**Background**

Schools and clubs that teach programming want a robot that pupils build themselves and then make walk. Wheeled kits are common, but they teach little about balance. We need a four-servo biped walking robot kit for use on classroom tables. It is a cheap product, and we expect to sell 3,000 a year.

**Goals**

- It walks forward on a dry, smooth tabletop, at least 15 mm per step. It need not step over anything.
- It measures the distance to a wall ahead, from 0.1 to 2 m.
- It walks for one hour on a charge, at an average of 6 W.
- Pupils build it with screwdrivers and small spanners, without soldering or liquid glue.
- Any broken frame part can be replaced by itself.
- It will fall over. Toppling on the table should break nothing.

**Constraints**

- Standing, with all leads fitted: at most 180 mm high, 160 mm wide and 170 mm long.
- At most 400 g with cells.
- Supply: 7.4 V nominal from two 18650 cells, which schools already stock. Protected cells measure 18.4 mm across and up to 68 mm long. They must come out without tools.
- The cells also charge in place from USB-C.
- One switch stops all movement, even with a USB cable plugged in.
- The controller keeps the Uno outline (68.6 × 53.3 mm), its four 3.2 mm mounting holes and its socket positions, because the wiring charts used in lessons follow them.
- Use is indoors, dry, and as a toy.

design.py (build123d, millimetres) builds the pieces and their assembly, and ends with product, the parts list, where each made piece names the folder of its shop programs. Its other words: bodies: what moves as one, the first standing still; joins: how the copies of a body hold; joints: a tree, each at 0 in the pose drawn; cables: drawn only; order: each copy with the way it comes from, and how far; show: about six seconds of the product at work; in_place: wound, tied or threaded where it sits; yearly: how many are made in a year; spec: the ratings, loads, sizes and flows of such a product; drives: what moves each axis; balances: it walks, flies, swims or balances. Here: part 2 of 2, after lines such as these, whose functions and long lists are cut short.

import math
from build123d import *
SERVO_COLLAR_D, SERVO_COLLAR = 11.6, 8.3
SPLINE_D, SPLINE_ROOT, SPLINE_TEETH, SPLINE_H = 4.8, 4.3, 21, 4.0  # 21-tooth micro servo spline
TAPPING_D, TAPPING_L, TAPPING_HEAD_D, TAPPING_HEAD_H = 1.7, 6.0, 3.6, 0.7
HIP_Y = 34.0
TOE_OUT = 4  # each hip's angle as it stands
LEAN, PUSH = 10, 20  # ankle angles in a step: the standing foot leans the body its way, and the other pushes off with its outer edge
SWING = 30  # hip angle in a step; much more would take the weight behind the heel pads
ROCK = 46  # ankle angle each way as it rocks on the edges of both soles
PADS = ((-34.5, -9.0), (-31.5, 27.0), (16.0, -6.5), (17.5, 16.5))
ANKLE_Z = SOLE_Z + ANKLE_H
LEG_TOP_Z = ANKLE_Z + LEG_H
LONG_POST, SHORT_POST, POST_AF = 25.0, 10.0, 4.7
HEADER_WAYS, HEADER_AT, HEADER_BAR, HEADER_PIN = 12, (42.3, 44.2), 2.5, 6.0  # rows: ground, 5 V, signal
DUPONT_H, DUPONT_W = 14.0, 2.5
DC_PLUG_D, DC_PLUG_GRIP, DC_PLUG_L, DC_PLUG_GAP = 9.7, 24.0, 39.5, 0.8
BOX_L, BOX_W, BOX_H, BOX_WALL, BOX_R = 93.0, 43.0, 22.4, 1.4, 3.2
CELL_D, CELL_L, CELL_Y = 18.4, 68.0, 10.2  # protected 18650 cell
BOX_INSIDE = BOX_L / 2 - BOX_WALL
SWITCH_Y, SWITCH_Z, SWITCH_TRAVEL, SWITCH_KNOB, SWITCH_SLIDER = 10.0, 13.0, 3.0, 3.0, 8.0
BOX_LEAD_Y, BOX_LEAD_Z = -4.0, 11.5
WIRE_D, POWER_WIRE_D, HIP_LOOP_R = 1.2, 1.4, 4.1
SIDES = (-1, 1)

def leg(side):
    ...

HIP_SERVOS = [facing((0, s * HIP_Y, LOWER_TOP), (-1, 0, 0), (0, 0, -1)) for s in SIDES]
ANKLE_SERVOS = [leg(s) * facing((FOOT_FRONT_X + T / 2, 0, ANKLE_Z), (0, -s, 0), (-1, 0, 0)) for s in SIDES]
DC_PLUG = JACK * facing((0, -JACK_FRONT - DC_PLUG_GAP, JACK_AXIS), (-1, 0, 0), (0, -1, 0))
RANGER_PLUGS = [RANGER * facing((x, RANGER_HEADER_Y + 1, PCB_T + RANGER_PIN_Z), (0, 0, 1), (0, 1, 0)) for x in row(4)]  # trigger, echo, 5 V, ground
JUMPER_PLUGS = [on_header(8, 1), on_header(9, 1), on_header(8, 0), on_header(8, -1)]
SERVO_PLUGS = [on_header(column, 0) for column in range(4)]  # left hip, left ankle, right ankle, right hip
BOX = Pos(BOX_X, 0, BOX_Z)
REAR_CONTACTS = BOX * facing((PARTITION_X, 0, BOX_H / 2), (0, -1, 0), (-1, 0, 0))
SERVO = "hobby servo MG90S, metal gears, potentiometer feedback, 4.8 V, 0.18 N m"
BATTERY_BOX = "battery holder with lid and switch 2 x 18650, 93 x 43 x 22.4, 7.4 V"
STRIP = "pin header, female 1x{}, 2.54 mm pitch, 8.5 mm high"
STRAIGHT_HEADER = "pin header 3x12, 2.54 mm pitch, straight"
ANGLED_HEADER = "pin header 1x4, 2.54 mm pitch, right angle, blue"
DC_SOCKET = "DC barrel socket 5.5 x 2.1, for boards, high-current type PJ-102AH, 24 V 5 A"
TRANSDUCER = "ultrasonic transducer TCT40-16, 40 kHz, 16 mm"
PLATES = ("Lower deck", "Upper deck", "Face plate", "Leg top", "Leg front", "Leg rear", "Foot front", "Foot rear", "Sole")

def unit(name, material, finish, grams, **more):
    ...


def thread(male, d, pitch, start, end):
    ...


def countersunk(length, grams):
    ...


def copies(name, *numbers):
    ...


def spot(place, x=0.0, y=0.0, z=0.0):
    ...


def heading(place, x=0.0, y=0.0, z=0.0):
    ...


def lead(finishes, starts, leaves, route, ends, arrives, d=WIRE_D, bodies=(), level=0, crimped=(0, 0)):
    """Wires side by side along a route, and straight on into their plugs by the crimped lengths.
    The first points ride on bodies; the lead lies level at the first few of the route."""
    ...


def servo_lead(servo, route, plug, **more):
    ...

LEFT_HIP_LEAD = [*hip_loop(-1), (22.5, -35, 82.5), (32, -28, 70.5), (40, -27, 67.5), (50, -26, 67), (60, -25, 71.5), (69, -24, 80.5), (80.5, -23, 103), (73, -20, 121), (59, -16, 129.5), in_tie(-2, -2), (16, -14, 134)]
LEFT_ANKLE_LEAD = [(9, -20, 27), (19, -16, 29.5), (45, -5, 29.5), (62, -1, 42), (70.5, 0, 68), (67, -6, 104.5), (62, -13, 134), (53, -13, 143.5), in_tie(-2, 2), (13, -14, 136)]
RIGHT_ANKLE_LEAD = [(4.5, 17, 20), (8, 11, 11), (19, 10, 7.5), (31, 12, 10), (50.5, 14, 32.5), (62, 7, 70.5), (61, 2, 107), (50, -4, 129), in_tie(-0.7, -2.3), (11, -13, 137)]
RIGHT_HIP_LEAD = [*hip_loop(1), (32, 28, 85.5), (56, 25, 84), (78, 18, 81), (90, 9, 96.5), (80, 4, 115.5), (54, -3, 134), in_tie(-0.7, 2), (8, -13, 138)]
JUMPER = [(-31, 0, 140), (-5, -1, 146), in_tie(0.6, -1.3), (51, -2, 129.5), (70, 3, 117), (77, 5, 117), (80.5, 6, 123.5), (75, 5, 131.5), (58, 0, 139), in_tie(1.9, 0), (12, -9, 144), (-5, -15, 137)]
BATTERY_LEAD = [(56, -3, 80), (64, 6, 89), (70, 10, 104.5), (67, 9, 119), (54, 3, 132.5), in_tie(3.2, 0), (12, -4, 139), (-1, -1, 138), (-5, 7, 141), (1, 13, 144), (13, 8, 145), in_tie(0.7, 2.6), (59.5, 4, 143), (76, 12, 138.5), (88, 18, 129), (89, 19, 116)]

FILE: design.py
BOX_TAGS = [spot(REAR_CONTACTS, s * CELL_Y, 0, -BOX_WALL - 2) for s in SIDES]  # plus, minus
SWITCH_TAGS = [spot(BOX, BOX_INSIDE - 5, SWITCH_Y + s * 2.5, SWITCH_Z) for s in SIDES]
BOX_EXIT = [spot(BOX, BOX_INSIDE, BOX_LEAD_Y + s * POWER_WIRE_D / 2, BOX_LEAD_Z) for s in SIDES]
BATTERY_WIRES = lead(["black plastic"] * 2, BOX_EXIT, (1, 0, 0), BATTERY_LEAD, [spot(DC_PLUG, s * POWER_WIRE_D / 2, 0, DC_PLUG_L - 3) for s in SIDES], (-1, 0, 0), POWER_WIRE_D, level=1)
BATTERY_WIRES[0]["through"][:0] = [["body", list(BOX_TAGS[1]), [1, 0, 0]]]
BATTERY_WIRES[1]["through"][:0] = [["body", list(SWITCH_TAGS[0]), [-1, 0, 0]], ["body", list(spot(BOX, BOX_INSIDE - 10.4, 2.1, SWITCH_Z - 0.7)), [0, -1, 0]],
                                   ["body", list(BOX_EXIT[1] - Vector(5, 0, 0)), [1, 0, 0]]]


def put(*names, way=None, travel=15):
    return {"put": list(names), **({"from": list(way), "travel": travel} if way else {})}


def servo_steps(n, servo):
    """A servo goes into its window and is bolted by its lugs."""
    lugs, out = (2 * n - 1, 2 * n), heading(servo, z=1)
    return [put(f"Servo case-{n}", f"Servo output-{n}", way=-out, travel=25), put(*copies("Screw M2x10", *lugs), way=out), put(*copies("Nut M2", *lugs), way=-out, travel=20)]


def leg_steps(n, side):
    """Leg n: the frame goes onto the hip spline, then the foot slides forward into the ankle horn."""
    back, front = heading(leg(side), x=1), heading(leg(side), x=-1)
    return [
        {"group": f"leg front {n}", "steps": [
            put(f"Leg front-{n}"), put(f"Ankle horn-{n}", way=front), put(*copies("Tapping screw", 2 * n + 3, 2 * n + 4), way=back), put(f"Nut M3-{2 * n + 3}", way=back)]},
        {"group": f"leg rear {n}", "steps": [put(f"Leg rear-{n}"), put(f"Nut M3-{2 * n + 4}", way=back)]},
        {"group": f"leg {n}", "steps": [
            put(f"Leg top-{n}"), put(f"Hip horn-{n}", way=BOTTOM), put(*copies("Tapping screw", 2 * n - 1, 2 * n), way=TOP),
            put(f"@leg front {n}", way=BOTTOM), put(f"@leg rear {n}", way=BOTTOM), put(*copies("Screw M3x10", 2 * n + 3, 2 * n + 4), way=TOP)]},
        put(f"@leg {n}", way=BOTTOM), put(f"Horn screw-{n}", way=BOTTOM, travel=45),
        {"group": f"ankle {n}", "steps": [put(f"Foot front-{n}"), *servo_steps(n + 2, ANKLE_SERVOS[n - 1]), put(f"Nut M3-{2 * n - 1}", way=front)]},
        {"group": f"heel {n}", "steps": [put(f"Foot rear-{n}"), put(f"Nut M3-{2 * n}", way=back)]},
        {"group": f"foot {n}", "steps": [
            put(f"Sole-{n}"), put(f"@ankle {n}", way=TOP), put(f"@heel {n}", way=TOP), put(*copies("Screw M3x10", 2 * n - 1, 2 * n), way=BOTTOM),
            put(*copies("Pad", *range(4 * n - 3, 4 * n + 1)), way=BOTTOM)]},
        {"put": [f"@foot {n}"], "path": [list(back * 5), [0, 0, -40]]},
        put(f"Horn screw-{n + 2}", way=front),
        {"put": [f"Lock nut-{n}"], "path": [list(front * 2), [0, side * 30, 0]]},
        put(f"Screw M3x12-{n}", way=back)]


def leg_copies(n):
    return [*[f"{name}-{n}" for name in ("Leg top", "Leg front", "Leg rear", "Hip horn", "Ankle horn")], *copies("Servo output", n, n + 2), *copies("Horn screw", n, n + 2),
            *copies("Tapping screw", 2 * n - 1, 2 * n, 2 * n + 3, 2 * n + 4), *copies("Screw M3x10", 2 * n + 3, 2 * n + 4), *copies("Nut M3", 2 * n + 3, 2 * n + 4)]


def foot_copies(n):
    return [*[f"{name}-{n}" for name in ("Sole", "Foot front", "Foot rear", "Screw M3x12", "Lock nut")], f"Servo case-{n + 2}", *copies("Pad", *range(4 * n - 3, 4 * n + 1)),
            *copies("Screw M2x10", 2 * n + 3, 2 * n + 4), *copies("Nut M2", 2 * n + 3, 2 * n + 4), *copies("Screw M3x10", 2 * n - 1, 2 * n), *copies("Nut M3", 2 * n - 1, 2 * n)]


def gait(standing, swing, seconds):
    """The ankles shift the weight toward the standing side, and the hips swivel together; a positive swing puts the left foot ahead."""
    move = {}
    for name, n, side in LEGS:
        move[f"{name} ankle"] = -LEAN if name == standing else PUSH
        move[f"{name} hip"] = -side * swing - TOE_OUT
    return {"move": move, "seconds": seconds}


def rock(angle, seconds):
    """Both ankles roll alike, with the hips as they stand."""
    return {"move": {"left ankle": angle, "right ankle": angle, "left hip": 0, "right hip": 0}, "seconds": seconds}


TOP, BOTTOM, FRONT, REAR = (0, 0, 1), (0, 0, -1), (-1, 0, 0), (1, 0, 0)
LEGS = (("left", 1, -1), ("right", 2, 1))
ON_CONTROLLER = {  # each body with its contacts
    **{f"Socket strip {n}": f"Socket contacts {n}" for n in ("10-1", "8-1", "8-2", "6-1")}, "Servo header-1": "Servo header pins-1", "DC socket-1": "DC socket contacts-1"}

product = {
    "name": "Four-servo biped walking robot kit",
    "yearly": 3000,
    "pieces": {
        **{name: {"folder": name.lower().replace(" ", "_"), "material": "acrylic", "finish": "gloss black plastic"} for name in PLATES},
        "Controller board": {"folder": "controller_board", "material": "FR4", "finish": "black plastic"},
        "Ranger board": {"folder": "ranger_board", "material": "FR4", "finish": "black plastic"},
        "Servo case": unit(SERVO, "ABS", "#2e2824 plastic", 12.4),
        "Servo output": unit(SERVO, "brass", "brass", 0.8, threads=thread(False, 2, 0.4, SERVO_COLLAR + SPLINE_H, SERVO_COLLAR + SPLINE_H - 5)),
        "Hip horn": unit("servo horn, double arm, 21 teeth", "PA6", "black plastic", 0.45),
        "Ankle horn": unit("servo horn, single arm, 21 teeth", "PA6", "black plastic", 0.3),
        **{f"Socket strip {ways}": unit(STRIP.format(ways), "PBT-GF30", "#1684d8 plastic", 0.038 * ways) for ways in (6, 8, 10)},
        **{f"Socket contacts {ways}": unit(STRIP.format(ways), "phosphor bronze", "nickel", 0.005 * ways) for ways in (6, 8, 10)},
        "Servo header": unit(STRAIGHT_HEADER, "PBT-GF30", "black plastic", 0.8),
        "Servo header pins": unit(STRAIGHT_HEADER, "brass", "nickel", 1.4),
        "Ranger header": unit(ANGLED_HEADER, "PBT-GF30", "#1684d8 plastic", 0.1),
        "Ranger header pins": unit(ANGLED_HEADER, "brass", "nickel", 0.2),
        "Servo plug": unit("servo lead plug, 3 ways, 2.54 mm pitch, 3 A", "PA6", "black plastic", 0.4),
        "Jumper plug": unit("jumper lead plug, 1 way, 2.54 mm pitch", "PA6", "black plastic", 0.14),
        "DC socket": unit(DC_SOCKET, "PBT-GF30", "black plastic", 1.23),
        "DC socket contacts": unit(DC_SOCKET, "brass", "nickel", 0.42),
        "DC plug": unit("DC barrel plug 5.5 x 2.1, moulded on, 5 A", "PVC", "black plastic", 4),
        "Transducer": unit(TRANSDUCER, "aluminium", "aluminium", 2),
        "Transducer mesh": unit(TRANSDUCER, "steel", "dark grey paint", 0.1),
        "Battery case": unit(BATTERY_BOX, "ABS", "matt black plastic", 15),
        "Battery lid": unit("lid of the " + BATTERY_BOX, "ABS", "matt black plastic", 8),
        "Switch knob": unit(BATTERY_BOX, "ABS", "black plastic", 0.1),
        "Cell link": unit(BATTERY_BOX, "steel", "nickel", 1),
        "Plus contact": unit(BATTERY_BOX, "steel", "nickel", 0.4),
        "Minus contact": unit(BATTERY_BOX, "steel", "nickel", 0.3),
        "Cell spring": unit(BATTERY_BOX, "spring steel", "nickel", 0.2, flexible=True),  # 9 mm free, 5 mm fitted
        "Cell": unit("lithium-ion cell 18650, button top, protected, 3.7 V 1.3 Ah", "steel", "blue plastic", 42),
        "Screw M3x6": countersunk(6, 0.35),
        "Screw M3x10": countersunk(10, 0.55),
        "Screw M3x12": countersunk(12, 0.65),
        "Screw M2x10": {"bought": "ISO7045 M2x10", "finish": "nickel"},
        "Horn screw": {"bought": "ISO7045 M2x4", "finish": "nickel"},
        "Tapping screw": unit("flat-head tapping screw 1.7 x 6, head 3.6 x 0.7, nickel-plated", "steel", "nickel", 0.13, threads=thread(True, TAPPING_D, -0.6, 0, -TAPPING_L)),
        "Nut M2": {"bought": "ISO4032 M2", "finish": "nickel"},
        "Nut M3": {"bought": "ISO4032 M3", "finish": "nickel"},
        "Lock nut": {"bought": "ISO10511 M3", "finish": "nickel"},
        "Long standoff": unit("hexagon standoff M3 x 25, female-female, 4.7 across flats, brass", "brass", "brass", 2.9, threads=thread(False, 3, 0.5, 0, LONG_POST)),  # tapped from each end, drawn through
        "Short standoff": unit("hexagon standoff M3 x 10, female-female, 4.7 across flats, brass", "brass", "brass", 1.1, threads=thread(False, 3, 0.5, 0, SHORT_POST)),
        "Pad": {"bought": "FOOT 10x3", "finish": "black rubber"},
        "Strap": unit("hook-and-loop cable tie 10 x 65, nylon, cut to length", "PA6", "matt black plastic", 0.4, flexible=True),
        "Ribbon": unit("self-adhesive polyester ribbon 8 mm", "PET", "grey plastic", 0.05, flexible=True),
    },
    "bodies": {"body": ["Lower deck-1"], **{f"{name} leg": leg_copies(n) for name, n, side in LEGS}, **{f"{name} foot": foot_copies(n) for name, n, side in LEGS}},
    "joins": [
        *[[f"Pad-{k + 1}", f"Sole-{k // len(PADS) + 1}", "glue"] for k in range(2 * len(PADS))],
        *[[part, "Controller board-1", "solder"] for part in ON_CONTROLLER],  # the bodies hang on their soldered contacts
        *[[part, "Controller board-1", "solder"] for part in list(ON_CONTROLLER.values())[:-1]],
        *[[part, "Ranger board-1", "solder"] for part in ("Ranger header pins-1", "Transducer-1", "Transducer-2")],
        # All plugs hold by their contact springs and pull off by hand
        *[[plug, "Servo header pins-1", "press"] for plug in copies("Servo plug", 1, 2, 3, 4) + copies("Jumper plug", 5, 6, 7, 8)],
        *[[plug, "Ranger header pins-1", "press"] for plug in copies("Jumper plug", 1, 2, 3, 4)],
        ["DC plug-1", "DC socket contacts-1", "press"],
        ["Battery lid-1", "Battery case-1", "snap"],
        *[[contact, "Battery case-1", "press"] for contact in ("Cell link-1", "Plus contact-1", "Minus contact-1")],  # inside the bought holder, like the two crimps
        ["Cell spring-1", "Cell link-1", "crimp"],
        ["Cell spring-2", "Minus contact-1", "crimp"],
        ["Ribbon-1", "Controller board-1", "glue"],
    ],
    "joints": [  # the servos' whole 180 degrees; positive: toes out at the hips, outer edge down at the ankles
        *[{"name": f"{name} hip", "type": "hinge", "on": "body", "moves": f"{name} leg", "at": [0, side * HIP_Y, LEG_TOP_Z], "axis": [0, 0, -side], "range": [-90 - TOE_OUT, 90 - TOE_OUT]} for name, n, side in LEGS],
        *[{"name": f"{name} ankle", "type": "hinge", "on": f"{name} leg", "moves": f"{name} foot", "at": [0, side * HIP_Y, ANKLE_Z], "axis": list(heading(leg(side), x=-side)), "range": [-90, 90]} for name, n, side in LEGS],
    ],
    # Peak is the stall torque and speed the speed without load. Walking asks about 0.03 N m of each servo.
    "drives": [{"joint": f"{name} {joint}", "by": [f"Servo case-{n + k}", f"Servo output-{n + k}"], "rated": 0.06, "peak": 0.18, "speed": 600, "brake": False}
               for name, n, side in LEGS for joint, k in (("hip", 0), ("ankle", 2))],
    "balances": True,
    # Cells: 7.4 V through the box's switch (the stop), the twin lead, the 5 A plug and socket and a fuse that holds 2.6 A and trips at 5 A;
    #   0.8 A when walking, and 2.7 A for the moment in which all servos start on flat cells.
    # Servo rail: 5 V, 5 A from the controller's step-down converter to the header's middle row, fed by the cells alone; the peak load is 3.3 A.
    #   Each servo has its own driver and potentiometer, takes 0.7 A at stall, and gets 5 V and a 50 Hz pulse by its three-wire lead.
    #   The ranger takes 5 V, 30 mA, a trigger and an echo line by the four-wire jumper. There are no brakes or fans.
    # Logic: 3.3 V, 1 A from a low-dropout regulator, which the servo rail or USB feeds, each through a diode; the ESP32 takes 0.5 A at most.
    # USB-C: 5 V, 0.9 A through a 1.1 A fuse, for the logic and the step-up charger. It shuts the servo rail off, so the robot stands limp
    #   while the cells charge through the DC plug, with the box switched on. A program that wants the servos on the cable turns the charger off
    #   by the same line that turns the rail on, so the box's switch stops the drives in every case.
    "cables": [
        *servo_lead(HIP_SERVOS[0], LEFT_HIP_LEAD, SERVO_PLUGS[0], level=6),
        *servo_lead(ANKLE_SERVOS[0], LEFT_ANKLE_LEAD, SERVO_PLUGS[1], bodies=["left foot"] * 2 + ["left leg"] * 2),
        *servo_lead(ANKLE_SERVOS[1], RIGHT_ANKLE_LEAD, SERVO_PLUGS[2], bodies=["right foot"] * 5 + ["right leg"]),
        *servo_lead(HIP_SERVOS[1], RIGHT_HIP_LEAD, SERVO_PLUGS[3], level=6),
        *lead(("white plastic", "blue plastic", "red plastic", "black plastic"), [spot(p, z=DUPONT_H) for p in RANGER_PLUGS], TOP, JUMPER,
              [spot(p, z=DUPONT_H) for p in JUMPER_PLUGS], BOTTOM, level=1, crimped=[DUPONT_H - HEADER_PIN] * 2),
        *BATTERY_WIRES,
        *lead(["red plastic"], BOX_TAGS[:1], REAR, [], SWITCH_TAGS[1:], REAR, POWER_WIRE_D),
    ],
    "order": [
        put("Lower deck-1"),
        *servo_steps(1, HIP_SERVOS[0]), *servo_steps(2, HIP_SERVOS[1]),
        put(*copies("Long standoff", 1, 2, 3, 4), way=TOP), put(*copies("Screw M3x10", 10, 11, 12, 13), way=BOTTOM),
        *leg_steps(1, -1), *leg_steps(2, 1),
        {"group": "ranger", "steps": [
            put("Ranger board-1"), put("Ranger header-1", "Ranger header pins-1", way=REAR), put("Transducer-1", "Transducer mesh-1", way=FRONT), put("Transducer-2", "Transducer mesh-2", way=FRONT)]},
        {"group": "head", "steps": [
            put("Face plate-1"), put("@ranger", way=REAR, travel=20), put(*copies("Screw M2x10", 9, 10, 11, 12), way=FRONT), put(*copies("Nut M2", 9, 10, 11, 12), way=REAR), put("Nut M3-9", way=FRONT)]},
        {"group": "controller", "steps": [put("Controller board-1"), *[put(*part, way=TOP) for part in ON_CONTROLLER.items()], put("Ribbon-1", way=BOTTOM)]},
        {"group": "top", "steps": [
            put("Upper deck-1"), put(*copies("Short standoff", 1, 2, 3, 4), way=TOP), put(*copies("Screw M3x10", 18, 19, 20, 21), way=BOTTOM),
            put("@head", way=TOP), put("Screw M3x10-9", way=BOTTOM),
            put("Battery case-1", "Switch knob-1", "Cell link-1", "Plus contact-1", "Minus contact-1", "Cell spring-1", "Cell spring-2", way=BOTTOM),
            put("Screw M3x12-3", "Screw M3x12-4", way=BOTTOM, travel=35), put("Nut M3-10", "Nut M3-11", way=TOP),
            put("@controller", way=TOP, travel=30), put(*copies("Screw M3x6", 1, 2, 3), way=TOP)]},
        put("@top", way=TOP, travel=30), put(*copies("Screw M3x10", 14, 15, 16, 17), way=TOP),
        # The cells go in between the legs and up through the lower deck's window, and the lid slides on from the rear
        {"put": ["Cell-1", "Cell-2"], "path": [[0, 0, -30], [-BOX_L, 0, 0]]}, put("Battery lid-1", way=REAR, travel=BOX_L + 5),
        *[put(plug, way=TOP) for plug in copies("Servo plug", 1, 2, 3, 4) + copies("Jumper plug", *range(1, 9))], put("DC plug-1", way=REAR),
        {"put": ["Strap-1"], "in_place": "tied"},
    ],
    "show": [
        gait("left", 0, 0.3), gait("left", -SWING, 0.4), gait("right", -SWING, 0.45), gait("right", SWING, 0.55), gait("left", SWING, 0.45),
        gait("left", -SWING, 0.55), gait("right", -SWING, 0.45), gait("right", SWING, 0.55), gait("left", SWING, 0.45), gait("left", 0, 0.4),
        rock(0, 0.3), rock(-ROCK, 0.4), rock(ROCK, 0.8), rock(0, 0.5)],
    "spec": {"grams": 350, "volts": 7.4, "watts": 6, "run_hours": 1, "use": "toy"},
}
